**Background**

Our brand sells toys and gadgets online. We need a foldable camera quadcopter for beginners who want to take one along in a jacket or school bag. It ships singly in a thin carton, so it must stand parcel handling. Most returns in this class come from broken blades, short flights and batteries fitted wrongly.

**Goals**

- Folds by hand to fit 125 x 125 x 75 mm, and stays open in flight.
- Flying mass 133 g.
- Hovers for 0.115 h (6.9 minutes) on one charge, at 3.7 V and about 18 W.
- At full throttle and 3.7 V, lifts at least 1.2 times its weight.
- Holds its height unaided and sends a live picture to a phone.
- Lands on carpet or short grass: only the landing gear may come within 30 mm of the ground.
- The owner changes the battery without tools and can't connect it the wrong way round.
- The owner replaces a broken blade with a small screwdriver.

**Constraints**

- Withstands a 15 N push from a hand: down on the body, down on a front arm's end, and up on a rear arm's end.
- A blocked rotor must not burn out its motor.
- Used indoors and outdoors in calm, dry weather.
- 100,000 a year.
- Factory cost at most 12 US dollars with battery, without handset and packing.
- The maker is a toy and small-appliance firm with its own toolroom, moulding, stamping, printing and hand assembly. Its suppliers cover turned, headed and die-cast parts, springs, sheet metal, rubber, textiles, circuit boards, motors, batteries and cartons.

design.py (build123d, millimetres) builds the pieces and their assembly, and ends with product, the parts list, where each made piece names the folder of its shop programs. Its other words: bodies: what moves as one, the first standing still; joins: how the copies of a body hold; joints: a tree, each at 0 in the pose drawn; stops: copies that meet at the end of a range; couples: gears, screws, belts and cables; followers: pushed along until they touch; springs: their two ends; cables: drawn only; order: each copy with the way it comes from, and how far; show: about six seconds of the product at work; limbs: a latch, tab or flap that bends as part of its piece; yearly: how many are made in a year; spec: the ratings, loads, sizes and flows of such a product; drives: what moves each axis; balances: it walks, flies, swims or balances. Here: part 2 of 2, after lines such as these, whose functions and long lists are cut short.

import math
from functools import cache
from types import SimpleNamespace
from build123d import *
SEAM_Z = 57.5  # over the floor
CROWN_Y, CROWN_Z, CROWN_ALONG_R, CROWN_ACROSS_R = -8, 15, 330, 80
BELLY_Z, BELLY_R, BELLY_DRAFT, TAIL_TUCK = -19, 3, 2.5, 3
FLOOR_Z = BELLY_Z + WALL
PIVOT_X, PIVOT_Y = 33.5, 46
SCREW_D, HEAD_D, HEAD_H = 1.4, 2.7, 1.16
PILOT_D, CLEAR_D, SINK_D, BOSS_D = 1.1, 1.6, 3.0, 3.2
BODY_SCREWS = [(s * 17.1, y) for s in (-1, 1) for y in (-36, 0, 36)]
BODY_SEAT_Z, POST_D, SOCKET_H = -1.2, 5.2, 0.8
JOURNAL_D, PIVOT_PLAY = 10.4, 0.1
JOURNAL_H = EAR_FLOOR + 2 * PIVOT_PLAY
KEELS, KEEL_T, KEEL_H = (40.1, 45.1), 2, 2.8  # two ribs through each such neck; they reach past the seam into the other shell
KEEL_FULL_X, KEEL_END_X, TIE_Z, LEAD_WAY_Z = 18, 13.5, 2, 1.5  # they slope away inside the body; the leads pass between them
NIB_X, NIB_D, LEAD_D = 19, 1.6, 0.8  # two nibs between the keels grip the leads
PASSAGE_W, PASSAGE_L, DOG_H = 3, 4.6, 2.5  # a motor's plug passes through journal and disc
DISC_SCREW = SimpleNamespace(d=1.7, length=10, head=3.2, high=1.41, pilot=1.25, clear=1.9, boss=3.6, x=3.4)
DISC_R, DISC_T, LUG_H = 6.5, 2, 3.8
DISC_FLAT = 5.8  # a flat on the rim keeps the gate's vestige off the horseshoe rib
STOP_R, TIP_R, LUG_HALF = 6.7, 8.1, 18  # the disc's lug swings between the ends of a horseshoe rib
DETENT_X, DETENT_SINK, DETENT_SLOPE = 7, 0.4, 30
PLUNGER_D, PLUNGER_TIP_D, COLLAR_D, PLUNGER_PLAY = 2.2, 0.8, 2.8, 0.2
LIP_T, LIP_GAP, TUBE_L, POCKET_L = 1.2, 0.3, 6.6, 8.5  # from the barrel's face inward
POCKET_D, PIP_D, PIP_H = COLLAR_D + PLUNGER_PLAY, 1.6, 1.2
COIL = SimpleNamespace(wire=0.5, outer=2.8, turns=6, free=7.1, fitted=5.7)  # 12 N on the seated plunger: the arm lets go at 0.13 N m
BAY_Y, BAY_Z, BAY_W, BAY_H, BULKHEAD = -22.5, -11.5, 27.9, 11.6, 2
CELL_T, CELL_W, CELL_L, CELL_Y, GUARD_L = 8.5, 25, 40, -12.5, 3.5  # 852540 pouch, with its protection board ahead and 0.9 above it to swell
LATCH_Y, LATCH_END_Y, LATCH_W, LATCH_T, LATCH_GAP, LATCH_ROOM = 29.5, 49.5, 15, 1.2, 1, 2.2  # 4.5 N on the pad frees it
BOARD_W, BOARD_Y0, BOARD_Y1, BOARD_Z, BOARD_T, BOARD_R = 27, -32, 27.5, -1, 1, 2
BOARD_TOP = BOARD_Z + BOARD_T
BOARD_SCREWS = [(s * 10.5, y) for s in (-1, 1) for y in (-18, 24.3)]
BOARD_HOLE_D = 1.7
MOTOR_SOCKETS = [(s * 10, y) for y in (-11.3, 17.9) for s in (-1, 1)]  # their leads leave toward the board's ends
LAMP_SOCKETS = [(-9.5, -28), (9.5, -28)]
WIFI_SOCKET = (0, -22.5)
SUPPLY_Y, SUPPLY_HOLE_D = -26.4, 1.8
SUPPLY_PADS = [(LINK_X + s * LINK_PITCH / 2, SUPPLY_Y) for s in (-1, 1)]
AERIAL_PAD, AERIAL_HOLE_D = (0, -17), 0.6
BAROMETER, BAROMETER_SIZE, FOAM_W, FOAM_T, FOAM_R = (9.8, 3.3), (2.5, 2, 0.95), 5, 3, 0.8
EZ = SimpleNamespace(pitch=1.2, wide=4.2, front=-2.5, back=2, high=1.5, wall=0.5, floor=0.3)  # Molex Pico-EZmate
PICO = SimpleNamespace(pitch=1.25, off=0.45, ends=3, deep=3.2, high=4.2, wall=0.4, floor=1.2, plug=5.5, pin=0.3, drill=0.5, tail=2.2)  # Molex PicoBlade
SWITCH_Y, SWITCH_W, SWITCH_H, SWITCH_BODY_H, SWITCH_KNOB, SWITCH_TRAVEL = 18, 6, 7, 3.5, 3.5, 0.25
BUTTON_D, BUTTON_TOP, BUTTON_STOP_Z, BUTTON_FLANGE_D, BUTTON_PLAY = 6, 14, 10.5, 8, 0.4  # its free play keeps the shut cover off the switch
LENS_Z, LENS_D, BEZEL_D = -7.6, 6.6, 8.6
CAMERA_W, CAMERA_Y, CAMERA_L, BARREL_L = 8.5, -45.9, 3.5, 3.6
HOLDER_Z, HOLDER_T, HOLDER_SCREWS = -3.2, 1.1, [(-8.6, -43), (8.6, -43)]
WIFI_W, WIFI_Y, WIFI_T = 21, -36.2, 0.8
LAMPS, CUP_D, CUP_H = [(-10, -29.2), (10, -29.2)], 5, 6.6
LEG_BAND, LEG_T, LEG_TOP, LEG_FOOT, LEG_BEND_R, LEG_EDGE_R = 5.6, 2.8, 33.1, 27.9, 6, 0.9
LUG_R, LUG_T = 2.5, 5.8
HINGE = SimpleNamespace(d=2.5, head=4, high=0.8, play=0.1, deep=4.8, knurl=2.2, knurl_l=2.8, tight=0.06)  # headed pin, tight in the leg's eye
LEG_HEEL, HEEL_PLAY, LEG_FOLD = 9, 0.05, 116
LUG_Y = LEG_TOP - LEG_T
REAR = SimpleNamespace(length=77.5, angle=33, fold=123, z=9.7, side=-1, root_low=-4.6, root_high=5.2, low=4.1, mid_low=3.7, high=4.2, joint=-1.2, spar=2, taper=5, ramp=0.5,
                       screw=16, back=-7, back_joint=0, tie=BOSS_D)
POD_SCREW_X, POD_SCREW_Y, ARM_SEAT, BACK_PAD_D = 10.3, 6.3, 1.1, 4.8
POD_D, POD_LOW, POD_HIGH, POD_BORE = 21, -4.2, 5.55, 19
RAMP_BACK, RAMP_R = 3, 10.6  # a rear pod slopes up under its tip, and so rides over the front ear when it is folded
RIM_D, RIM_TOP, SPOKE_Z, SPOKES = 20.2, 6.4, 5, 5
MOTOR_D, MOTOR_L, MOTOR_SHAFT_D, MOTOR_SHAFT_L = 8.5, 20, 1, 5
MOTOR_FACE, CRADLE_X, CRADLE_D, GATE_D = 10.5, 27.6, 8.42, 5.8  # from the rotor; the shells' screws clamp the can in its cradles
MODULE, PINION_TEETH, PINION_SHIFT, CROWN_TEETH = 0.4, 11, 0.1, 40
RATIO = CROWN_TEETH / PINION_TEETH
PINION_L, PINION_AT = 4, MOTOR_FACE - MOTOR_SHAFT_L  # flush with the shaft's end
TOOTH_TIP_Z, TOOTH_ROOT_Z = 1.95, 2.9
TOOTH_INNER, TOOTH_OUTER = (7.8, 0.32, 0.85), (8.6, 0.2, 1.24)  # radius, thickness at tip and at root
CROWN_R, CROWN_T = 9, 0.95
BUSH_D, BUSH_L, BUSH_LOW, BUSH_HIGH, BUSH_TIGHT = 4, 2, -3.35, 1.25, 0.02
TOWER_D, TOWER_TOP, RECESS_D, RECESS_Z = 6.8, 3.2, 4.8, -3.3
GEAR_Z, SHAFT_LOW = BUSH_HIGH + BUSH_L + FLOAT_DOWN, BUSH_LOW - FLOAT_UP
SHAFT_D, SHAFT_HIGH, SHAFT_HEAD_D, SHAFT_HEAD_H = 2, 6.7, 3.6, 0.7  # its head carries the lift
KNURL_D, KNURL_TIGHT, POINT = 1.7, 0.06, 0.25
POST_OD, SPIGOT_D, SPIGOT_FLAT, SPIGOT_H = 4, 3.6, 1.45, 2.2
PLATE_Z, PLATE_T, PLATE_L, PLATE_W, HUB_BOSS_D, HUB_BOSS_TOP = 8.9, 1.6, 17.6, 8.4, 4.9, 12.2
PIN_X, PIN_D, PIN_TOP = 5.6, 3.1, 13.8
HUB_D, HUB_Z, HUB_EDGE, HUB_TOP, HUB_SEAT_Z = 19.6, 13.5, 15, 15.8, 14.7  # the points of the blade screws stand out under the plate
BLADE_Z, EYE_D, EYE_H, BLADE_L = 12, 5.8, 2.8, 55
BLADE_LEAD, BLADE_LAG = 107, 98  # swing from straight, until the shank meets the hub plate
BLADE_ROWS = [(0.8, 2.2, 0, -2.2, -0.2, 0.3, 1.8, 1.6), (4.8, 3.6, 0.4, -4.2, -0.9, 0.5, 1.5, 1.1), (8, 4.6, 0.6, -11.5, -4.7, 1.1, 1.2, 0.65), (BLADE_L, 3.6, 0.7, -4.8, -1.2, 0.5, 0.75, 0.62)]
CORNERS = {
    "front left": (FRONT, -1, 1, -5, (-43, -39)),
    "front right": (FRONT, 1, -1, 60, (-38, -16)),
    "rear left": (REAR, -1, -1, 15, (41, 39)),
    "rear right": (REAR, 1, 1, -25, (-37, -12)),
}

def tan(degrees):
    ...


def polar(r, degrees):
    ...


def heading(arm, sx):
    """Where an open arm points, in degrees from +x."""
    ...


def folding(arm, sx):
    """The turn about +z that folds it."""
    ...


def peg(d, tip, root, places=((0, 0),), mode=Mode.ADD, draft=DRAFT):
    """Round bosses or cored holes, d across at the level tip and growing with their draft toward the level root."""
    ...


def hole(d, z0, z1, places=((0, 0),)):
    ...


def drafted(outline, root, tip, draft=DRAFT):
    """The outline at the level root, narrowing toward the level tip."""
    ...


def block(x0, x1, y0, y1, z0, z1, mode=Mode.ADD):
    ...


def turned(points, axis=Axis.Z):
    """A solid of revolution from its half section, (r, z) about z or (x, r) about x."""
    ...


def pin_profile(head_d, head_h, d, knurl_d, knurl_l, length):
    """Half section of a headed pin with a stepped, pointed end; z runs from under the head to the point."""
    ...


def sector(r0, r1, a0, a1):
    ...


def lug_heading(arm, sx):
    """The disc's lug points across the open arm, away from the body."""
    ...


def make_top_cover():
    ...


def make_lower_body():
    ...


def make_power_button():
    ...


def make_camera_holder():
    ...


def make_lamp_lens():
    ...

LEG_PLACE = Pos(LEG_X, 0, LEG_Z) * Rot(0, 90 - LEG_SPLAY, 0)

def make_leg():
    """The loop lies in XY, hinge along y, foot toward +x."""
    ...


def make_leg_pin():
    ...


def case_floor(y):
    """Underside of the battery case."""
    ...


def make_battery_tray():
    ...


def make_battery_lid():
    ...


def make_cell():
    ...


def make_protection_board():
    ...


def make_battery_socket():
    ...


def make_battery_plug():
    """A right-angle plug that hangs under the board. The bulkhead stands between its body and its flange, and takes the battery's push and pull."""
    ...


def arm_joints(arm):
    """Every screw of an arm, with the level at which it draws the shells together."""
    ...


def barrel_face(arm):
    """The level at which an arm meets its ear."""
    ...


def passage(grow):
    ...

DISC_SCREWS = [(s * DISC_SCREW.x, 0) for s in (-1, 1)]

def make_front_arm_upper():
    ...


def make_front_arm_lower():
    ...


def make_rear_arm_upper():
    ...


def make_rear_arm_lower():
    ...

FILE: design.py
def make_pod_cover():
    r, inner = POD_BORE / 2 - 0.15, POD_BORE / 2 - 1.2
    with BuildPart() as cover:
        add(turned([(inner, SPOKE_Z - 0.6), (r - 0.3, SPOKE_Z - 0.6), (r, SPOKE_Z - 0.3), (r, POD_HIGH), (RIM_D / 2, POD_HIGH), (RIM_D / 2, RIM_TOP - 0.3), (RIM_D / 2 - 0.3, RIM_TOP), (inner + 0.3, RIM_TOP), (inner, RIM_TOP - 0.5)]))
        with BuildSketch(Plane.XY.offset(SPOKE_Z)):
            Circle(POST_OD / 2 + 1.8)
            with PolarLocations(inner / 2 + 0.2, SPOKES):
                Rectangle(inner, 1.6)
            Circle(POST_OD / 2 + 0.6, mode=Mode.SUBTRACT)
        extrude(amount=1.1)
    return cover.part


def make_pivot_disc():
    """Keeps the arm in its ear. Two dogs enter the journal's cross slot, and the lug beyond one of them meets the ends of the horseshoe."""
    with BuildPart() as disc:
        peg(2 * DISC_R, 0, DISC_T, draft=0)
        block(-DISC_R - 1, -DISC_FLAT, -DISC_R, DISC_R, -1, DISC_T + 1, Mode.SUBTRACT)
        add([drafted(sector(DISC_R - 1.2, TIP_R, 90 - LUG_HALF, 90 + LUG_HALF), DISC_T, z, 0.5) for z in (0, LUG_H)])
        with BuildSketch(mode=Mode.PRIVATE) as dogs:
            Circle(JOURNAL_D / 2 - 0.15)
            Rectangle(PASSAGE_W + 0.05, JOURNAL_D, mode=Mode.INTERSECT)
            Rectangle(JOURNAL_D, PASSAGE_L + 0.4, mode=Mode.SUBTRACT)
        add(drafted(dogs.sketch, 0, -DOG_H))
        extrude(passage(0.2), amount=DISC_T + 1, mode=Mode.SUBTRACT)
        hole(DISC_SCREW.clear, -1, DISC_T + 1, DISC_SCREWS)
    return disc.part


COLLAR_TOP, COLLAR_LOW = -LIP_T - LIP_GAP, COIL.fitted - POCKET_L


def make_detent_plunger():
    """As it stands in its seat; z = 0 on the barrel's face."""
    r, flat, collar, tip = PLUNGER_D / 2, PLUNGER_TIP_D / 2, COLLAR_D / 2, PIVOT_PLAY + DETENT_SINK
    with BuildPart() as plunger:
        add(turned([(0, tip), (flat, tip), (r, tip - (r - flat) * tan(DETENT_SLOPE)), (r, COLLAR_TOP), (collar, COLLAR_TOP), (collar, COLLAR_LOW), (0, COLLAR_LOW)]))
        peg(PIP_D - 0.4, COLLAR_LOW - PIP_H, COLLAR_LOW, draft=10)
    return plunger.part


def make_detent_spring():
    with BuildPart() as spring:
        peg(COIL.outer, 0, COIL.fitted, draft=0)
        hole(COIL.outer - 2 * COIL.wire, -1, COIL.fitted + 1)
    return spring.part


# ---------------------------------------------------------------- drive
def make_motor():
    with BuildPart() as can:
        peg(MOTOR_D, -MOTOR_L, 0, draft=0)
        fillet(can.edges().group_by(Axis.Z)[-1], 0.4)
        peg(3, 0.5, -0.1, draft=0)
        hole(MOTOR_D - 1, -MOTOR_L - 1, -MOTOR_L + 0.4)
        hole(MOTOR_SHAFT_D + 0.06, -MOTOR_L + 2, 1)
    return can.part


def make_motor_shaft():
    with BuildPart() as shaft:
        peg(MOTOR_SHAFT_D, 3 - MOTOR_L, MOTOR_SHAFT_L, draft=0)
        chamfer(shaft.edges().group_by(Axis.Z)[-1], 0.1)
    return shaft.part


def make_pinion():
    pitch, pressure = MODULE * PINION_TEETH / 2, math.radians(20)
    base, tip, root = pitch * math.cos(pressure), pitch + MODULE * (1 + PINION_SHIFT), pitch - MODULE * (1.25 - PINION_SHIFT)

    def half(r):
        roll = math.acos(min(base / r, 1))
        return math.degrees((math.pi / 2 + 2 * PINION_SHIFT * math.tan(pressure)) / PINION_TEETH + math.tan(pressure) - pressure - math.tan(roll) + roll)

    flank = (base, (base + tip) / 2, tip)
    with BuildPart() as pinion:
        with BuildSketch():
            with BuildLine():
                for k in range(PINION_TEETH):
                    a, step = k * 360 / PINION_TEETH, 360 / PINION_TEETH
                    for s in (-1, 1):
                        Line(polar(root, a + s * half(base)), polar(base, a + s * half(base)))
                        ThreePointArc(*[polar(r, a + s * half(r)) for r in flank])
                    CenterArc((0, 0), tip, a - half(tip), 2 * half(tip))
                    CenterArc((0, 0), root, a + half(base), step - 2 * half(base))
            make_face()
            Circle(MOTOR_SHAFT_D / 2 - 0.005, mode=Mode.SUBTRACT)
        extrude(amount=PINION_L)
    return pinion.part


def crown_tooth():
    with BuildPart() as tooth:
        for r, tip, root in (TOOTH_INNER, TOOTH_OUTER):
            with BuildSketch(Plane.YZ.offset(r)):
                Polygon((-tip / 2, TOOTH_TIP_Z), (tip / 2, TOOTH_TIP_Z), (root / 2, TOOTH_ROOT_Z), (-root / 2, TOOTH_ROOT_Z), align=None)
        loft(ruled=True)
    return tooth.part


def make_crown_gear():
    web, hat, post = TOOTH_ROOT_Z + CROWN_T, GEAR_Z + 0.3, TOWER_D / 2 + 0.4
    with BuildPart() as gear:
        add(turned([(0, GEAR_Z), (POST_OD / 2 - 0.2, GEAR_Z), (POST_OD / 2, hat), (post, hat), (post + 0.3, TOOTH_ROOT_Z), (CROWN_R, TOOTH_ROOT_Z), (CROWN_R, web),
                    (post + 1.1, web), (post + 0.7, hat + 0.9), (POST_OD / 2 + 0.05, hat + 0.9), (POST_OD / 2, PLATE_Z), (SPIGOT_D / 2, PLATE_Z),
                    (SPIGOT_D / 2, PLATE_Z + SPIGOT_H - 0.25), (SPIGOT_D / 2 - 0.25, PLATE_Z + SPIGOT_H), (0, PLATE_Z + SPIGOT_H)]))
        with PolarLocations(0, CROWN_TEETH):
            add(crown_tooth())
        hole(2, 0, web + 0.1, [polar(6.3, 60 * k) for k in range(6)])
        for s in (-1, 1):
            block(s * SPIGOT_FLAT, s * 3, -3, 3, PLATE_Z, PLATE_Z + 3, Mode.SUBTRACT)
        # the shaft is pressed up to the floor of its blind bore, which sets the end float; above it, the hub screw's pilot
        r = (KNURL_D - KNURL_TIGHT) / 2
        add(turned([(0, GEAR_Z), (r + 0.25, GEAR_Z), (r, GEAR_Z + 0.25), (r, SHAFT_HIGH), (0, SHAFT_HIGH)]), mode=Mode.SUBTRACT)
        peg(PILOT_D, SHAFT_HIGH + 1, PLATE_Z + 3, mode=Mode.SUBTRACT, draft=0)
    return gear.part


JOURNAL_R, SHAFT_L, KNURL_L = SHAFT_D / 2 - 0.015, SHAFT_HIGH - SHAFT_LOW, SHAFT_HIGH - GEAR_Z - 0.2


def make_rotor_shaft():
    with BuildPart() as shaft:
        add(turned(pin_profile(SHAFT_HEAD_D, SHAFT_HEAD_H, 2 * JOURNAL_R, KNURL_D, KNURL_L, SHAFT_L)))
    return shaft.part


def make_bush():
    with BuildPart() as bush:
        peg(BUSH_D, 0, BUSH_L, draft=0)
        hole(SHAFT_D + 0.01, -1, BUSH_L + 1)
        chamfer(bush.edges().filter_by(GeomType.CIRCLE), 0.15)
    return bush.part


# ---------------------------------------------------------------- rotors
PINS = [(-PIN_X, 0), (PIN_X, 0)]


def make_hub_plate():
    with BuildPart() as plate:
        with BuildSketch(Plane.XY.offset(PLATE_Z)):
            SlotOverall(PLATE_L, PLATE_W)
        extrude(amount=PLATE_T)
        fillet(plate.edges().group_by(Axis.Z)[0], 0.5)
        with BuildSketch(Plane.XY.offset(PLATE_Z + 1)):
            SlotOverall(HUB_BOSS_D + 0.9, HUB_BOSS_D, rotation=90)
        extrude(amount=HUB_BOSS_TOP - PLATE_Z - 1)
        peg(PIN_D - 0.04, PIN_TOP, PLATE_Z + 1, PINS)
        with BuildSketch(Plane.XY.offset(PLATE_Z)):  # takes the post's two flats
            Circle(SPIGOT_D / 2 + 0.05)
            Rectangle(2 * SPIGOT_FLAT + 0.1, 2 * SPIGOT_D, mode=Mode.INTERSECT)
        extrude(amount=SPIGOT_H + 0.1, mode=Mode.SUBTRACT)
        hole(CLEAR_D, PLATE_Z, PIN_TOP)
        hole(PILOT_D, PLATE_Z - 1, PIN_TOP + 1, PINS)
    return plate.part


def make_hub_disc():
    with BuildPart() as disc:
        with BuildSketch(Plane.XZ):
            with BuildLine():
                Polyline((0, HUB_TOP), (0, HUB_Z), (HUB_D / 2 - 0.7, HUB_Z), (HUB_D / 2, HUB_Z + 0.9), (HUB_D / 2, HUB_EDGE))
                TangentArc((0, HUB_TOP), (HUB_D / 2, HUB_EDGE), tangent=(1, 0))
            make_face()
        revolve(axis=Axis.Z)
        hole(SINK_D, HUB_SEAT_Z, HUB_TOP + 1, PINS)
        hole(CLEAR_D, HUB_Z, HUB_TOP, PINS)
        hole(PIN_D + 0.1, HUB_Z - 1, PIN_TOP, PINS)
    return disc.part


def blade_section(u, lead, lead_z, trail, trail_z, camber, thick, edge):
    middle = ((lead + trail) / 2, (lead_z + trail_z) / 2 + camber)
    with BuildSketch(Plane.YZ.offset(u)) as section:
        with BuildLine():
            back, face = (ThreePointArc((lead, lead_z + s * edge / 2), (middle[0], middle[1] + s * thick / 2), (trail, trail_z + s * edge / 2)) for s in (1, -1))
            Line(back @ 0, face @ 0)
            Line(back @ 1, face @ 1)
        make_face()
    return section.sketch


def make_blade_ccw():
    with BuildPart() as blade:
        loft([blade_section(*row) for row in BLADE_ROWS], ruled=True)
        peg(EYE_D, -EYE_H / 2, EYE_H / 2, draft=0)
        hole(PIN_D + 0.2, -EYE_H, EYE_H)
    return blade.part


def make_blade_cw():
    with BuildPart() as blade:
        add(mirror(make_blade_ccw(), Plane.XZ, mode=Mode.PRIVATE))
    return blade.part


# ---------------------------------------------------------------- electrics
def row(kind, ways):
    return [((k - (ways - 1) / 2) * kind.pitch, 0) for k in range(ways)]


def board_holes():
    """Diameter and place of every hole in the flight board but its vias."""
    holes = [(BOARD_HOLE_D, p) for p in BOARD_SCREWS] + [(SUPPLY_HOLE_D, p) for p in SUPPLY_PADS] + [(AERIAL_HOLE_D, AERIAL_PAD)]
    return holes + [(PICO.drill, (x + d, y)) for (x, y), ways in zip([*LAMP_SOCKETS, WIFI_SOCKET], (2, 2, 4)) for d, _ in row(PICO, ways)]


def make_flight_board():
    with BuildPart() as board:
        with BuildSketch():
            with Locations((0, (BOARD_Y0 + BOARD_Y1) / 2)):
                RectangleRounded(BOARD_W, BOARD_Y1 - BOARD_Y0, BOARD_R)
            for d, place in board_holes():
                with Locations(place):
                    Circle(d / 2, mode=Mode.SUBTRACT)
        extrude(amount=BOARD_T)
    return board.part


def header(kind, ways):
    """A shrouded, keyed socket that stands on the board."""
    x, y = (kind.ends + (ways - 1) * kind.pitch) / 2, kind.deep / 2
    with BuildPart() as socket:
        with Locations((0, kind.off)):
            block(-x, x, -y, y, 0, kind.high)
            block(-x + kind.wall, x - kind.wall, -y + kind.wall, y - kind.wall, kind.floor, kind.high + 1, Mode.SUBTRACT)
            block(-0.5, 0.5, 0, y + 1, kind.floor, kind.high + 1, Mode.SUBTRACT)
        peg(kind.pin, -kind.tail, kind.high - 1, row(kind, ways), draft=0)
    return socket.part


def housing(kind, ways):
    """The crimp housing that plugs into it."""
    x, y = (kind.ends + (ways - 1) * kind.pitch) / 2, kind.deep / 2
    with BuildPart() as plug:
        with Locations((0, kind.off)):
            block(-x + kind.wall, x - kind.wall, -y + kind.wall, y - kind.wall, kind.floor, kind.plug)
            block(-0.45, 0.45, 0, y, kind.floor + 0.5, kind.plug)
            block(-x, x, -y + kind.wall, y - kind.wall, kind.plug - 0.8, kind.plug)
        hole(kind.pin, 0, kind.high - 0.8, row(kind, ways))
    return plug.part


def make_motor_socket():
    """Open on top, where the plug clicks in, and at the front, where its leads leave."""
    half = EZ.wide / 2
    with BuildPart() as socket:
        block(-half, half, EZ.front, EZ.back, 0, EZ.high)
        block(-half + EZ.wall, half - EZ.wall, EZ.front + EZ.wall, EZ.back - EZ.wall, EZ.floor, EZ.high + 1, Mode.SUBTRACT)
        block(-EZ.pitch, EZ.pitch, EZ.front - 1, 0, EZ.floor, EZ.high + 1, Mode.SUBTRACT)
    return socket.part


def make_motor_plug():
    half = EZ.wide / 2 - EZ.wall + 0.01
    with BuildPart() as plug:
        block(-half, half, EZ.front + EZ.wall, EZ.back - EZ.wall, EZ.floor, EZ.high)
        block(-EZ.pitch + 0.05, EZ.pitch - 0.05, EZ.front, 0, EZ.floor, EZ.high)
    return plug.part


def make_lamp_socket():
    return header(PICO, 2)


def make_lamp_plug():
    return housing(PICO, 2)


def make_wifi_socket():
    return header(PICO, 4)


def make_wifi_plug():
    return housing(PICO, 4)


def make_switch():
    half = SWITCH_W / 2
    with BuildPart() as body:
        block(-half, half, -half, half, 0, SWITCH_BODY_H)
        with GridLocations(SWITCH_W + 1.5, 4.5, 2, 2):
            Box(1.5, 0.7, 0.3, align=(Align.CENTER, Align.CENTER, Align.MIN))
        hole(SWITCH_KNOB + 0.1, SWITCH_BODY_H - 1.5 - SWITCH_TRAVEL, SWITCH_H)
    return body.part


def make_switch_plunger():
    with BuildPart() as plunger:
        peg(SWITCH_KNOB, SWITCH_BODY_H - 1.5, SWITCH_H, draft=0)
        chamfer(plunger.edges().group_by(Axis.Z)[-1], 0.15)
    return plunger.part


def make_barometer():
    with BuildPart() as sensor:
        Box(*BAROMETER_SIZE, align=(Align.CENTER, Align.CENTER, Align.MIN))
        hole(0.3, BAROMETER_SIZE[2] - 0.2, 2, [(0.6, 0.4)])
    return sensor.part


def make_barometer_foam():
    with BuildPart() as foam:
        with BuildSketch():
            RectangleRounded(FOAM_W, FOAM_W, FOAM_R)
        extrude(amount=FOAM_T)
    return foam.part


def make_camera():
    """Its z is the line of sight, from the front of its head."""
    with BuildPart() as camera:
        block(-CAMERA_W / 2, CAMERA_W / 2, -CAMERA_W / 2, CAMERA_W / 2, -CAMERA_L, 0)
        peg(LENS_D, BARREL_L, 0, draft=0)
        chamfer(camera.edges().group_by(Axis.Z)[-1], 0.3)
        hole(3, BARREL_L - 0.8, BARREL_L + 1)
    return camera.part


def make_camera_lens():
    with BuildPart() as lens:
        peg(3, BARREL_L - 0.8, BARREL_L, draft=0)
        fillet(lens.edges().group_by(Axis.Z)[-1], 0.6)
    return lens.part


WIFI_LOW = FLOOR_Z + 1.1


def make_wifi_module():
    with BuildPart() as module:
        block(-WIFI_W / 2, WIFI_W / 2, WIFI_Y, WIFI_Y + WIFI_T, WIFI_LOW, HOLDER_Z - 0.05)
        block(-7.5, 7.5, WIFI_Y - 1.6, WIFI_Y, WIFI_LOW + 5, HOLDER_Z - 1.8)  # screening can
        block(-4, 4, WIFI_Y - 1.2, WIFI_Y, WIFI_LOW + 0.8, WIFI_LOW + 3.6)  # socket for the camera's flat cable
    return module.part


def make_lamp():
    with BuildPart() as lamp:
        peg(3, 5.16, 0, draft=0)
        fillet(lamp.edges().group_by(Axis.Z)[-1], 1.4)
        peg(3.8, 0, 1, draft=0)
        with GridLocations(2.54, 1, 2, 1):
            Box(0.5, 0.5, 4, align=(Align.CENTER, Align.CENTER, Align.MAX))
    return lamp.part


def screw(length, d=SCREW_D, head=HEAD_D, high=HEAD_H):
    """Cross-recessed pan head tapping screw."""
    r = d / 2
    with BuildPart() as part:
        add(turned([(0, -length), (0.15, -length), (r, 0.8 * d - length), (r, 0), (head / 2, 0), (head / 2, high), (0, high)]))
        fillet(part.edges().group_by(Axis.Z)[-1], 0.5)
        with BuildSketch(Plane.XY.offset(high)):
            Rectangle(1.5, 0.36)
            Rectangle(0.36, 1.5)
        extrude(amount=-0.6, mode=Mode.SUBTRACT)
    return part.part


def make_screw_4():
    return screw(4)


def make_screw_7():
    return screw(7)


def make_pivot_screw():
    return screw(DISC_SCREW.length, DISC_SCREW.d, DISC_SCREW.head, DISC_SCREW.high)


# ---------------------------------------------------------------- where things stand
BODY = Pos(0, 0, SEAM_Z)
FLIP = Rot(180, 0, 0)


def corner(name):
    """The frames of one arm and of all that it carries."""
    arm, sx, hand, bearing, swings = CORNERS[name]
    start = heading(arm, sx)
    root = BODY * Pos(sx * PIVOT_X, -arm.side * PIVOT_Y, arm.z) * Rot(0, 0, start)
    pod = root * Pos(arm.length, 0, 0)
    spin = bearing - start
    rotor = pod * Rot(0, 0, spin)
    face = root * Pos(0, 0, barrel_face(arm)) * Rot(0 if arm.side > 0 else 180, 0, 0)  # z toward the ear
    return SimpleNamespace(
        name=name, arm=arm, sx=sx, hand=hand, spin=spin, swings=swings, root=root, pod=pod, rotor=rotor,
        disc=face * Pos(0, 0, JOURNAL_H) * Rot(0, 0, 0 if (lug_heading(arm, sx) - start) * arm.side > 0 else 180), plunger=face * Pos(DETENT_X, 0, 0), pocket=face * Pos(DETENT_X, 0, -POCKET_L),
        motor=pod * Pos(-MOTOR_FACE, 0, 0) * Rot(0, 90, 0),
        pinion=pod * Pos(-PINION_AT - PINION_L, 0, 0) * Rot(0, 90, 0) * Rot(0, 0, 180 / PINION_TEETH + RATIO * (spin + 180) + 180),
        blades=[rotor * Rot(0, 0, 180 * k) * Pos(PIN_X, 0, BLADE_Z) * Rot(0, 0, swing) for k, swing in enumerate(swings)])


ARMS = [corner(name) for name in CORNERS]
LEGS = [BODY * Rot(0, 0, turn) * LEG_PLACE for turn in (180, 0)]
LEG_PINS = [place * Pos(0, s * (LEG_TOP + HINGE.play), 0) * Rot(90 * s, 0, 0) for place in LEGS for s in (-1, 1)]
ON_BOARD = BODY * Pos(0, 0, BOARD_TOP)
MOTOR_PLUGS = [ON_BOARD * Pos(x, y, 0) * Rot(0, 0, 180 * (y > 0)) for x, y in MOTOR_SOCKETS]
CAMERA = BODY * Pos(0, CAMERA_Y, LENS_Z) * Rot(90, 0, 0)

if __name__ == "__main__":
    front_upper, front_lower, rear_upper, rear_lower = make_front_arm_upper(), make_front_arm_lower(), make_rear_arm_upper(), make_rear_arm_lower()
    pod_cover, pivot_disc, leg, leg_pin, lamp_lens, lamp = make_pod_cover(), make_pivot_disc(), make_leg(), make_leg_pin(), make_lamp_lens(), make_lamp()
    motor, motor_shaft, pinion, crown_gear, rotor_shaft = make_motor(), make_motor_shaft(), make_pinion(), make_crown_gear(), make_rotor_shaft()
    bush, hub_plate, hub_disc = make_bush(), make_hub_plate(), make_hub_disc()
    blade_ccw, blade_cw, detent_spring, detent_plunger = make_blade_ccw(), make_blade_cw(), make_detent_spring(), make_detent_plunger()
    screw_4, screw_7, pivot_screw = make_screw_4(), make_screw_7(), make_pivot_screw()
    motor_socket, motor_plug, lamp_socket, lamp_plug = make_motor_socket(), make_motor_plug(), make_lamp_socket(), make_lamp_plug()
    assembly = Compound(children=[
        BODY * make_lower_body(),  # Lower body-1
        BODY * make_top_cover(),  # Top cover-1
        *[BODY * Pos(x, y, BODY_SEAT_Z) * FLIP * screw_7 for x, y in BODY_SCREWS],  # Body screw
        *[place * leg for place in LEGS],  # Leg
        *[place * leg_pin for place in LEG_PINS],  # Leg pin
        *[c.root * front_lower for c in ARMS[:2]],  # Front arm lower
        *[c.root * front_upper for c in ARMS[:2]],  # Front arm upper
        *[c.root * rear_lower for c in ARMS[2:]],  # Rear arm lower
        *[c.root * rear_upper for c in ARMS[2:]],  # Rear arm upper
        *[c.root * Pos(x, y, z - ARM_SEAT) * FLIP * screw_4 for c in ARMS for x, y, z in arm_joints(c.arm)],  # Arm screw
        *[c.pod * pod_cover for c in ARMS],  # Pod cover
        *[c.disc * pivot_disc for c in ARMS],  # Pivot disc
        *[c.disc * Pos(x, y, DISC_T) * pivot_screw for c in ARMS for x, y in DISC_SCREWS],  # Pivot screw
        *[c.pocket * detent_spring for c in ARMS],  # Detent spring
        *[c.plunger * detent_plunger for c in ARMS],  # Detent plunger
        *[c.motor * motor for c in ARMS],  # Motor
        *[c.motor * motor_shaft for c in ARMS],  # Motor shaft
        *[c.pinion * pinion for c in ARMS],  # Pinion
        *[c.pod * Pos(0, 0, z) * bush for c in ARMS for z in (BUSH_LOW, BUSH_HIGH)],  # Bush
        *[c.rotor * crown_gear for c in ARMS],  # Crown gear
        *[c.rotor * Pos(0, 0, SHAFT_LOW) * rotor_shaft for c in ARMS],  # Rotor shaft
        *[c.rotor * hub_plate for c in ARMS],  # Hub plate
        *[c.rotor * Pos(0, 0, HUB_BOSS_TOP) * screw_4 for c in ARMS],  # Hub screw
        *[place * blade_ccw for c in ARMS if c.hand > 0 for place in c.blades],  # Blade CCW
        *[place * blade_cw for c in ARMS if c.hand < 0 for place in c.blades],  # Blade CW
        *[c.rotor * hub_disc for c in ARMS],  # Hub disc
        *[c.rotor * Pos(x, y, HUB_SEAT_Z) * screw_7 for c in ARMS for x, y in PINS],  # Blade screw
        BODY * Pos(0, 0, BOARD_Z) * make_flight_board(),  # Flight board-1
        *[ON_BOARD * Pos(x, y, 0) * screw_4 for x, y in BOARD_SCREWS],  # Board screw
        *[place * motor_socket for place in MOTOR_PLUGS],  # Motor socket
        *[place * motor_plug for place in MOTOR_PLUGS],  # Motor plug
        *[ON_BOARD * Pos(x, y, 0) * lamp_socket for x, y in LAMP_SOCKETS],  # Lamp socket
        *[ON_BOARD * Pos(x, y, 0) * lamp_plug for x, y in LAMP_SOCKETS],  # Lamp plug
        ON_BOARD * Pos(*WIFI_SOCKET, 0) * make_wifi_socket(),  # Wi-Fi socket-1
        ON_BOARD * Pos(*WIFI_SOCKET, 0) * make_wifi_plug(),  # Wi-Fi plug-1
        ON_BOARD * Pos(*BAROMETER, 0) * make_barometer(),  # Barometer-1
        ON_BOARD * Pos(*BAROMETER, BAROMETER_SIZE[2]) * make_barometer_foam(),  # Barometer foam-1
        ON_BOARD * Pos(0, SWITCH_Y, 0) * make_switch(),  # Switch-1
        ON_BOARD * Pos(0, SWITCH_Y, 0) * make_switch_plunger(),  # Switch plunger-1
        BODY * Pos(0, SWITCH_Y, 0) * make_power_button(),  # Power button-1
        CAMERA * make_camera(),  # Camera-1
        CAMERA * make_camera_lens(),  # Camera lens-1
        BODY * make_wifi_module(),  # Wi-Fi module-1
        BODY * make_camera_holder(),  # Camera holder-1
        *[BODY * Pos(x, y, HOLDER_Z + HOLDER_T) * screw_4 for x, y in HOLDER_SCREWS],  # Holder screw
        *[BODY * Pos(x, y, BELLY_Z) * lamp_lens for x, y in LAMPS],  # Lamp lens
        *[BODY * Pos(x, y, BELLY_Z + CUP_H + 1) * FLIP * lamp for x, y in LAMPS],  # Lamp
        BODY * make_battery_plug(),  # Battery plug-1
        BODY * make_battery_tray(),  # Battery tray-1
        BODY * make_battery_lid(),  # Battery lid-1
        BODY * make_cell(),  # Cell-1
        BODY * make_protection_board(),  # Protection board-1
        BODY * make_battery_socket(),  # Battery socket-1
    ])


# ---------------------------------------------------------------- the product
UP, DOWN, FORE, AFT = [0, 0, 1], [0, 0, -1], [0, -1, 0], [0, 1, 0]


def spot(frame, *point):
    return [round(v, 3) for v in (frame * Pos(*point)).position]


def way(frame, *direction):
    return [round(v, 4) for v in ((frame * Pos(*direction)).position - frame.position).normalized()]


def copies(piece, count, first=0):
    return [f"{piece}-{first + k + 1}" for k in range(count)]


def put(names, direction=None, travel=None):
    return {"put": [names] if isinstance(names, str) else names, **({"from": direction, "travel": travel} if direction else {})}


def moulded(folder, material="ABS", finish="#141416 plastic"):
    return {"folder": folder, "material": material, "finish": finish}


def bought(name, material, finish, grams):
    return {"bought": name, "material": material, "finish": finish, "grams": grams}


def tapping(length, d=SCREW_D):
    return {"bought": f"TAPPING {d}x{length}", "finish": "blackened steel"}


def cable(d, colour, *stretches):
    """Each stretch is a body, its frame and its points, each with a direction."""
    return {"d": d, "finish": f"{colour} plastic", "through": [[body, spot(frame, *p), way(frame, *t)] for body, frame, points in stretches for p, t in points]}


def motor_lead(c, k, s):
    """From the motor's cap along the arm, through the journal and the neck, to its plug; s tells the two leads apart.
    Red or white goes to the battery's plus."""
    arm, sx, side = c.arm, c.sx, c.arm.side
    back, level, inward, beside = arm.length - MOTOR_FACE - MOTOR_L, 1.2 if side > 0 else 2.4, (-1, 0, 0), 3.35
    in_arm = [((back + 0.4, s * 1.7, 0), inward), ((back - 3, s * 1.7, 0), inward), ((arm.screw, s * beside, level), inward), ((DETENT_X, s * beside, level), inward),
              ((3, s * 2.8, level), (-1, -s * 0.3, 0)), ((0, s * 1.3, level + side * 3.2), (0, -s * 0.3, side)), ((0, s * 0.5, barrel_face(arm) + side * 2), (0, 0, side))]
    t = -s * sx * side
    x, y, z = abs(MOTOR_SOCKETS[k][0]), -side * MOTOR_SOCKETS[k][1] - EZ.front, BOARD_TOP + (EZ.floor + EZ.high) / 2
    lane, edge, high = sum(KEELS) / 2 + t * LEAD_D / 2, KEEL_END_X - 0.7 - t * 0.5, 8
    in_body = [((PIVOT_X, PIVOT_Y + t * 0.5, -side * 0.4), (0, 0, side)), ((PIVOT_X - 2.6, PIVOT_Y - 1.6 + t * 0.5, side * 2.3), (-1, -0.8, 0)),
               ((PIVOT_X - 7, lane, side * 2.2), (-1, 0, 0)), ((NIB_X, lane, side * 1.4), (-1, 0, 0)),
               ((KEEL_END_X - t * 0.5, KEELS[0] - 0.5, 1.1 + side * 1.7), (-0.3, -1, 0.3)), ((edge, 34, 3.4 + side), (0, -1, 0.3))]
    if side > 0:
        pin = x - t * EZ.pitch / 2
        in_body += [((edge, 24, 4.4), FORE), ((pin + 0.4, y + 3, z + 1.6), (-0.2, -1, -0.7))]
    else:  # a service loop, so that the cover can lie beside the body while its plugs go in or out
        pin, inner, turn = x + t * EZ.pitch / 2, 6.4 + t * 0.5, 8
        in_body += [((edge, 22, high), FORE), ((edge, turn, high), FORE), (((edge + inner) / 2, turn - (edge - inner) / 2, high), (-1, 0, 0)), ((inner, turn, high), AFT),
                    ((inner, y + 4, high), AFT), (((inner + pin) / 2, y + 7.2, 5), (0.6, 0, -1)), ((pin - 0.3, y + 4, z + 1.2), (0.2, -1, -0.3))]
    in_body.append(((pin, y, z), FORE))
    mirrored = [[(sx * v[0], -side * v[1], v[2]) for v in pair] for pair in in_body]
    colour = (("red", "blue") if c.hand < 0 else ("white", "black"))[s * side > 0]
    return cable(LEAD_D, colour, (f"{c.name} arm", c.root, in_arm), ("frame", BODY, mirrored))


def over_the_edge(x0, start, x1, y1):
    """Up past the flight board's front edge and down into a small plug."""
    edge, top = BOARD_Y0 - 1, BOARD_TOP + PICO.plug
    arch = [((x1, edge + 2.5, top + 2.5), AFT), ((x1, y1 - 2.5, top + 2.5), AFT)]
    return ("frame", BODY, [*start, ((x0, edge, BOARD_Z - 1), UP), ((x1, edge, top), UP), *arch[:1 + (y1 - edge > 6)], ((x1, y1, top), DOWN)])


bodies, joins, joints, stops, couples, limbs, followers, springs, drives, cables, arm_steps, rotor_steps = {"frame": []}, [], [], [], [], [], [], [], [], [], [], []
parked, straight = {}, {}

for k, c in enumerate(ARMS):
    n, end, name = k + 1, "Front" if c.arm.side > 0 else "Rear", c.name
    lower, upper, ear = f"{end} arm lower-{k % 2 + 1}", f"{end} arm upper-{k % 2 + 1}", "Lower body-1" if c.arm.side > 0 else "Top cover-1"
    disc, gear, shaft, bushes = f"Pivot disc-{n}", f"Crown gear-{n}", f"Rotor shaft-{n}", copies("Bush", 2, 2 * k)
    plunger, coil, motor, screws = f"Detent plunger-{n}", f"Detent spring-{n}", f"Motor-{n}", copies("Arm screw", 4, 4 * k)
    blades = copies("Blade CCW" if c.hand > 0 else "Blade CW", 2, 2 * (k // 2))
    outward, turn = way(c.root, 1, 0, 0), folding(c.arm, c.sx)
    bodies[f"{name} arm"] = [lower, upper, *screws, f"Pod cover-{n}", disc, *copies("Pivot screw", 2, 2 * k), motor, coil, *bushes]
    bodies[f"{name} plunger"] = [plunger]
    bodies[f"{name} motor"] = [f"Motor shaft-{n}", f"Pinion-{n}"]
    bodies[f"{name} rotor"] = [gear, shaft, f"Hub plate-{n}", f"Hub screw-{n}", f"Hub disc-{n}", *copies("Blade screw", 2, 2 * k)]
    joins += [[f"Pinion-{n}", f"Motor shaft-{n}", "press"], [shaft, gear, "press"], *[[b, lower, "press"] for b in bushes], [f"Pod cover-{n}", upper, "glue"]]
    # parked for folding: the hub's pins lie across the arm and both blades point back along it
    park = {f"{name} rotor": (90 - c.spin) % 360, **{f"{name} blade {j + 1}": (90, -90)[j] - swing for j, swing in enumerate(c.swings)}}
    parked |= park
    straight |= {f"{name} blade {j + 1}": -swing for j, swing in enumerate(c.swings)}
    joints += [{"name": f"{name} fold", "type": "hinge", "on": "frame", "moves": f"{name} arm", "at": spot(c.disc, 0, 0, -JOURNAL_H / 2), "axis": UP,
                "range": sorted((0, turn)), "holds_by": [plunger, ear], "after": park},
               {"name": f"{name} detent", "type": "slide", "on": f"{name} arm", "moves": f"{name} plunger", "at": spot(c.plunger, 0, 0, -LIP_T), "axis": way(c.plunger, *DOWN), "range": [0, DETENT_SINK + PIVOT_PLAY]},
               {"name": f"{name} rotor", "type": "hinge", "on": f"{name} arm", "moves": f"{name} rotor", "at": spot(c.pod, 0, 0, 0), "axis": UP},
               {"name": f"{name} motor", "type": "hinge", "on": f"{name} arm", "moves": f"{name} motor", "at": spot(c.motor, 0, 0, 0), "axis": outward}]
    for j, blade in enumerate(blades):
        bodies[f"{name} blade {j + 1}"] = [blade]
        ends = sorted(c.hand * limit - c.swings[j] for limit in (-BLADE_LAG, BLADE_LEAD))
        joints.append({"name": f"{name} blade {j + 1}", "type": "hinge", "on": f"{name} rotor", "moves": f"{name} blade {j + 1}", "at": spot(c.blades[j], 0, 0, 0), "axis": UP, "range": ends})
        stops += [{"joint": f"{name} blade {j + 1}", "at": at, "between": [blade, f"Hub plate-{n}"]} for at in ends]
    stops += [{"joint": f"{name} fold", "at": at, "between": [disc, ear]} for at in (0, turn)]
    couples.append({"follows": f"{name} motor", "drive": f"{name} rotor", "ratio": RATIO, "between": [f"Pinion-{n}", gear]})
    followers.append({"joint": f"{name} detent", "between": [plunger, ear], "toward": -1})
    springs.append({"copy": coil, "from": [f"{name} arm", spot(c.pocket, 0, 0, 0)], "to": [f"{name} plunger", spot(c.pocket, 0, 0, COIL.fitted)]})
    # Motor 0.5 ohm and 0.76 mN m/A, through 40:11 at 90 %; its leads and shunt add 0.085 ohm, the pack 0.05. The peak is that at the board's limit of 2.5 A.
    drives.append({"joint": f"{name} rotor", "by": [motor, f"Motor shaft-{n}"], "rated": 0.0047, "peak": 0.0059, "speed": 6 * 7300})
    cables += [motor_lead(c, k, s) for s in (1, -1)]
    # The shell with the journal lies open side up. The motor comes with its plug on, which is dropped through the journal.
    bushed, open_side = f"@{name} bushed shell", way(c.plunger, *DOWN)
    first, second = (upper, bushed) if c.arm.side > 0 else (bushed, upper)
    arm_steps += [
        {"group": f"{name} motor", "steps": [put([motor, f"Motor shaft-{n}"]), put(f"Pinion-{n}", outward, 8)]},
        {"group": f"{name} bushed shell", "steps": [put(lower), put(bushes[0], DOWN, 6), put(bushes[1], UP, 6)]},
        {"group": f"{name} arm", "steps": [
            put(first), put(plunger, open_side, 14), put(coil, open_side, 12), put(f"@{name} motor", open_side, 15), put(second, open_side, 20),
            put(screws, DOWN, 12), put(gear, UP, 15), put(shaft, DOWN, 14), put(f"Pod cover-{n}", UP, 12)]}]
    rotor_steps += [put(f"Hub plate-{n}", UP, 8), put(f"Hub screw-{n}", UP, 10), put(blades, UP, 12), put(f"Hub disc-{n}", UP, 8), put(copies("Blade screw", 2, 2 * k), UP, 12)]


def mount(k):
    """An arm goes into its ear from outside, and its disc, slipped over the motor's plug, is screwed on from inside."""
    outside, inside = (DOWN, UP) if ARMS[k].arm.side > 0 else (UP, DOWN)
    return [put(f"@{ARMS[k].name} arm", outside, 30), put(f"Pivot disc-{k + 1}", inside, 12), put(copies("Pivot screw", 2, 2 * k), inside, 16)]


# Either leg folds flat under the belly, and stays there on its tight pins; the second then comes to rest on the first, about 20 degrees short.
for k, (name, sx) in enumerate((("left leg", -1), ("right leg", 1))):
    bodies[name] = [f"Leg-{k + 1}"]
    joints.append({"name": name, "type": "hinge", "on": "frame", "moves": name, "at": spot(LEGS[k], 0, 0, 0), "axis": [0, sx, 0], "range": [0, LEG_FOLD], "holds_by": [f"{name} heel 1", "Lower body-1"], "lifted": True})
    joins += [[pin, "Lower body-1", "press"] for pin in copies("Leg pin", 2, 2 * k)]
    for j, s in enumerate((-1, 1), 1):  # a heel gives way outward while its pip crosses the lug
        limbs.append({"name": f"{name} heel {j}", "of": f"Leg-{k + 1}", "box": [[-LEG_HEEL - 1, s * (LUG_Y + LEG_T / 2) - LEG_T, -LEG_BAND], [-LUG_R, s * (LUG_Y + LEG_T / 2) + LEG_T, LEG_BAND]],
                      "at": spot(LEGS[k], 0, s * (LUG_Y + LEG_T / 2), 0), "axis": way(LEGS[k], 0, 0, -s), "range": [0, 3]})
        followers.append({"joint": f"{name} heel {j}", "between": [f"{name} heel {j}", "Lower body-1"], "toward": -1})
    stops += [{"joint": name, "at": at, "between": [part, "Lower body-1"]} for at, part in ((0, f"{name} heel 1"), (LEG_FOLD, f"Leg-{k + 1}"))]

bodies["button"] = ["Power button-1", "Switch plunger-1"]
bodies["battery"] = ["Battery tray-1", "Battery lid-1", "Cell-1", "Protection board-1", "Battery socket-1"]
LATCH_LIFT = 6.5
joints += [{"name": "power button", "type": "slide", "on": "frame", "moves": "button", "at": spot(BODY, 0, SWITCH_Y, BUTTON_STOP_Z), "axis": DOWN, "range": [0, SWITCH_TRAVEL], "holds_by": ["Switch plunger-1", "Switch-1"]},
           {"name": "battery", "type": "slide", "on": "frame", "moves": "battery", "at": spot(BODY, 0, 15, BAY_Z), "axis": AFT, "range": [0, 75], "comes_out": True,
            "after": {"battery latch": LATCH_LIFT}, "holds_by": ["Battery tray-1", "Lower body-1"]}]
limbs.append({"name": "battery latch", "of": "Battery tray-1", "box": [[-LATCH_W / 2 - 0.3, LATCH_Y + 0.3, BELLY_Z - 2], [LATCH_W / 2 + 0.3, LATCH_END_Y + 0.3, FLOOR_Z + 2]],
              "at": spot(BODY, 0, LATCH_Y + 0.3, case_floor(LATCH_Y) + LATCH_T / 2), "axis": [1, 0, 0], "range": [0, LATCH_LIFT]})
sockets = [*copies("Motor socket", 4), *copies("Lamp socket", 2), "Wi-Fi socket-1"]
plugs = [name.replace("socket", "plug") for name in sockets]
joins += [
    *[[name, "Flight board-1", "solder"] for name in [*sockets, "Battery plug-1", "Switch-1", "Barometer-1"]], ["Battery socket-1", "Protection board-1", "solder"],
    *[[p, s, "press"] for p, s in zip(plugs, sockets)],  # friction latches that part by hand
    ["Barometer foam-1", "Barometer-1", "glue"],  # its tape sticks to the board round the sensor and leaves the port open
    *[[f"Lamp lens-{n}", other, "glue"] for n in (1, 2) for other in ("Lower body-1", f"Lamp-{n}")], ["Power button-1", "Switch plunger-1", "press"],
    ["Battery tray-1", "Battery lid-1", "weld"],  # ultrasonic; the bead that melts away is left off
    ["Cell-1", "Battery tray-1", "glue"], ["Protection board-1", "Cell-1", "glue"],  # both are taped
    ["Battery tray-1", "Lower body-1", "snap"]]  # the latch, which a thumb releases

# Rails: VBAT, 3.7 V from the cell (16 A) through its protection board and the battery connector (15 A each), whose plug is soldered to the board: 5 A in hover, 10.5 A at most.
#   VSW, 3.7 V, 0.5 A, from VBAT through the latch Q5 that the power button sets: Wi-Fi module, lamps and regulator.
#   3V0, 3.0 V, 60 mA, from the regulator U5: controller U1, inertial sensor U2, barometer U3, radio U4 and current amplifiers U6 to U9, all on the flight board.
# The pack is charged outside the craft, through its own connector.
# Motors: from VBAT, switched by Q1 to Q4 with 3 A flywheel diodes, through the 2.5 A sockets J2 to J5 and two 28 AWG leads through each pivot.
# Lamps: sockets J6 and J7, switched by Q7. Wi-Fi module: supply and serial link through J8; the camera hangs on its flat cable.
for x in (-6, 6):  # the cell's tabs
    cables.append(cable(0.2, "silver", ("battery", BODY, [((x, CELL_Y, BAY_Z + 3.4), FORE), ((x, CELL_Y - 1.2, BAY_Z + 2.2), DOWN)])))
for (x, y), (plug_x, plug_y) in zip(LAMPS, LAMP_SOCKETS):
    for s, colour in ((-1, "red"), (1, "black")):
        x0, z = x + s * 1.27, BELLY_Z + CUP_H + 5
        cables.append(cable(0.6, colour, over_the_edge(x0, [((x0, y, z), UP)], plug_x + s * PICO.pitch / 2, plug_y)))
for (x, _), colour in zip(row(PICO, 4), ("red", "black", "yellow", "white")):
    cables.append(cable(0.6, colour, over_the_edge(x, [((x, WIFI_Y + WIFI_T, -8), AFT), ((x, BOARD_Y0 - 1, -5.6), UP)], x, WIFI_SOCKET[1])))
# The camera's flat cable is plugged into the Wi-Fi module on the bench; its slack then stands in a loop between them.
loop = [((0, CAMERA_Y + CAMERA_L, LENS_Z - 3), AFT), ((0, WIFI_Y - 4.4, LENS_Z - 1.2), UP), ((0, WIFI_Y - 4.4, HOLDER_Z - 2), UP), ((0, WIFI_Y - 3.4, HOLDER_Z - 1), AFT),
        ((0, WIFI_Y - 2.4, HOLDER_Z - 2), DOWN), ((0, WIFI_Y - 2.4, WIFI_LOW + 3.4), DOWN), ((0, WIFI_Y - 1.2, WIFI_LOW + 2.2), AFT)]
cables += [cable(0.2, "orange", ("frame", BODY, loop)),
           cable(0.6, "white", ("frame", BODY, [((*AERIAL_PAD, BOARD_TOP), UP), ((0, AERIAL_PAD[1] + 5, 7), AFT), ((0, 5, 7), AFT)])),  # radio aerial
           cable(0.6, "grey", ("frame", BODY, [((-5.5, WIFI_Y + WIFI_T, -8), AFT), ((-5.5, BOARD_Y0 - 1, -5.6), UP), ((-5.5, BOARD_Y0 - 1, 5), UP), ((-5.5, -28, 10.5), AFT), ((-5.5, -18, 10.5), AFT)]))]  # Wi-Fi aerial

MOTOR = "coreless motor 8.5 x 20, shaft 1, 3.7 V, 46000 rpm"
CELL = "lithium polymer pouch cell 852540, 3.7 V, 650 mAh, 25 C"
SWITCH = "push switch PTS645, 7 high, 12 V 50 mA, 1.6 N"
EYE = "camera module 0.3 megapixel, 3.3 V 0.2 W, with flat cable"
folds = {f"{c.name} fold": folding(c.arm, c.sx) for c in ARMS}

product = {
    "name": "Folding Wi-Fi camera quadcopter",
    "yearly": 100000,
    "pieces": {
        "Lower body": moulded("lower_body"),
        "Top cover": moulded("top_cover"),
        "Front arm upper": moulded("front_arm_upper"),
        "Front arm lower": moulded("front_arm_lower"),
        "Rear arm upper": moulded("rear_arm_upper"),
        "Rear arm lower": moulded("rear_arm_lower"),
        "Pod cover": moulded("pod_cover"),
        "Pivot disc": moulded("pivot_disc", "acetal (POM)", "white plastic"),
        "Detent plunger": moulded("detent_plunger", "acetal (POM)", "white plastic"),
        "Detent spring": {"folder": "detent_spring", "material": "spring steel", "finish": "steel"},
        "Crown gear": moulded("crown_gear", "acetal (POM)"),
        "Rotor shaft": {"folder": "rotor_shaft", "material": "bolt steel 23MnB4", "finish": "steel"},
        "Hub plate": moulded("hub_plate"),
        "Hub disc": moulded("hub_disc"),
        "Blade CCW": moulded("blade_ccw", "PA6"),
        "Blade CW": moulded("blade_cw", "PA6"),
        "Leg": moulded("leg", "PP"),
        "Leg pin": {"folder": "leg_pin", "material": "cold-heading steel C10C", "finish": "blackened steel"},
        "Power button": moulded("power_button"),
        "Camera holder": moulded("camera_holder"),
        "Lamp lens": moulded("lamp_lens", "PC", "clear"),
        "Battery tray": moulded("battery_tray"),
        "Battery lid": moulded("battery_lid"),
        "Flight board": {"folder": "flight_board", "material": "FR4", "finish": "green plastic"},
        "Barometer foam": {"folder": "barometer_foam", "material": "foam", "finish": "dark grey foam"},
        "Motor": bought(MOTOR, "steel, nickel plated", "nickel", 5.47),  # two of each hand, told apart by their leads' colours
        "Motor shaft": bought(MOTOR, "stainless steel", "steel", 0.18),
        "Pinion": bought("motor pinion 11 teeth, module 0.4, bore 0.99", "brass", "brass", 0.47),
        "Bush": bought("sintered bronze bush 2 x 4 x 2", "sintered bronze, oil-soaked", "bronze", 0.12),
        "Cell": bought(CELL, "foil pouch, lithium polymer", "silver foil", 17.5),
        "Protection board": bought("battery protection module, 1 cell, 15 A, with thermistor", "circuit board under polyimide tape", "yellow tape", 0.7),
        "Battery socket": bought("battery connector, 2 poles, 1.5 pins, 15 A, female", "PA6, plated brass", "red plastic", 0.5),
        "Battery plug": bought("battery connector, 2 poles, 1.5 pins, 15 A, male, right-angle for a board", "PA6, plated brass", "red plastic", 1),
        "Motor socket": bought("connector Molex Pico-EZmate 78171-0002, 2.5 A", "PA6, plated bronze", "white plastic", 0.04),
        "Motor plug": bought("connector Molex Pico-EZmate 78172-0002, 2.5 A", "PA6, plated bronze", "white plastic", 0.03),
        "Lamp socket": bought("connector Molex PicoBlade 53047-0210, 1 A", "PA6, tinned bronze", "white plastic", 0.05),
        "Lamp plug": bought("connector Molex PicoBlade 51021-0200, 1 A", "PA6, tinned bronze", "white plastic", 0.04),
        "Wi-Fi socket": bought("connector Molex PicoBlade 53047-0410, 1 A", "PA6, tinned bronze", "white plastic", 0.08),
        "Wi-Fi plug": bought("connector Molex PicoBlade 51021-0400, 1 A", "PA6, tinned bronze", "white plastic", 0.07),
        "Barometer": bought("pressure sensor BMP280, 3 V", "steel lid on laminate", "steel", 0.01),
        "Switch": bought(SWITCH, "PA6", "black plastic", 0.25),
        "Switch plunger": bought(SWITCH, "acetal", "grey plastic", 0.06),
        "Camera": bought(EYE, "PC", "black plastic", 0.8),
        "Camera lens": bought(EYE, "glass", "clear", 0.02),
        "Wi-Fi module": bought("Wi-Fi video module 2.4 GHz, 3.7 V 0.9 W, with wire aerial", "FR4", "blue plastic", 2.5),
        "Lamp": {"bought": "LED 3", "finish": "clear"},
        **{f"{where} screw": tapping(length) for where, length in (("Body", 7), ("Arm", 4), ("Hub", 4), ("Blade", 7), ("Board", 4), ("Holder", 4))},
        "Pivot screw": tapping(DISC_SCREW.length, DISC_SCREW.d),
    },
    "bodies": bodies, "joins": joins, "joints": joints, "stops": stops, "couples": couples, "limbs": limbs, "followers": followers, "springs": springs, "drives": drives, "cables": cables,
    "balances": True,  # it flies
    "order": [
        *arm_steps,
        {"group": "cover", "steps": [put("Top cover-1"), *mount(2), *mount(3)]},
        {"group": "board", "steps": [put("Flight board-1"), put(sockets, UP, 8), put(["Switch-1", "Switch plunger-1"], UP, 8), put("Barometer-1", UP, 8),
                                     put("Battery plug-1", DOWN, 8), put("Barometer foam-1", UP, 8), put("Power button-1", UP, 10)]},
        {"group": "cell", "steps": [put("Cell-1"), put("Protection board-1", FORE, 8), put("Battery socket-1", FORE, 8)]},
        {"group": "battery", "steps": [put("Battery tray-1"), put("@cell", UP, 15), put("Battery lid-1", UP, 15)]},
        put("Lower body-1"), put(copies("Lamp lens", 2), UP, 25), put(copies("Lamp", 2), UP, 25),
        {"put": ["Camera-1", "Camera lens-1"], "path": [[0, 2.5, 0], [0, 0, 20]]}, put("Wi-Fi module-1", UP, 22), put("Camera holder-1", UP, 15), put(copies("Holder screw", 2), UP, 12),
        *mount(0), *mount(1),
        put("@board", UP, 22), put(copies("Board screw", 4), UP, 15), put(plugs, UP, 12),  # the cover waits beside the body, on its leads' loops
        {"put": ["@cover"], "path": [[0, 0, 20], [46, 0, 0]]}, put(copies("Body screw", len(BODY_SCREWS)), DOWN, 28), put(copies("Leg", 2), DOWN, 15),
        *[put([f"Leg pin-{n}" for n in ends], side, 10) for ends, side in (((2, 3), FORE), ((1, 4), AFT))],
        *rotor_steps, put("@battery", AFT, 78)],
    "show": [
        {"move": {"power button": SWITCH_TRAVEL}, "seconds": 0.2},
        {"light": True, "move": {"power button": 0, **straight, **{f"{c.name} rotor": c.hand * 360 for c in ARMS}}, "seconds": 1},
        {"move": {f"{c.name} rotor": c.hand * 1800 for c in ARMS}, "seconds": 2, "steady": True},
        {"move": {f"{c.name} rotor": c.hand * 2160 + parked[f"{c.name} rotor"] for c in ARMS}, "seconds": 0.8},
        {"move": {name: value for name, value in parked.items() if "blade" in name} | {"left leg": LEG_FOLD}, "seconds": 0.8},
        {"move": {**folds, "right leg": LEG_FOLD - 22}, "seconds": 1.4}],
    "spec": {"grams": 133, "volts": 3.7, "watts": 18, "run_hours": 0.115,
             # a hand on the cover, and on a front and a rear pod
             "loads": [{"on": "Top cover-1", "newtons": 15, "way": DOWN, "at": spot(BODY, 0, CROWN_Y, CROWN_Z)},
                       {"on": "Front arm upper-1", "newtons": 15, "way": DOWN, "at": spot(ARMS[0].pod, POD_D / 2 - 0.5, 0, POD_HIGH)},
                       {"on": "Rear arm lower-1", "newtons": 15, "way": UP, "at": spot(ARMS[2].pod, POD_D / 2 - 2, 0, POD_LOW + (POD_D / 2 - 2 + RAMP_BACK - RAMP_R) * REAR.ramp)}]},
}
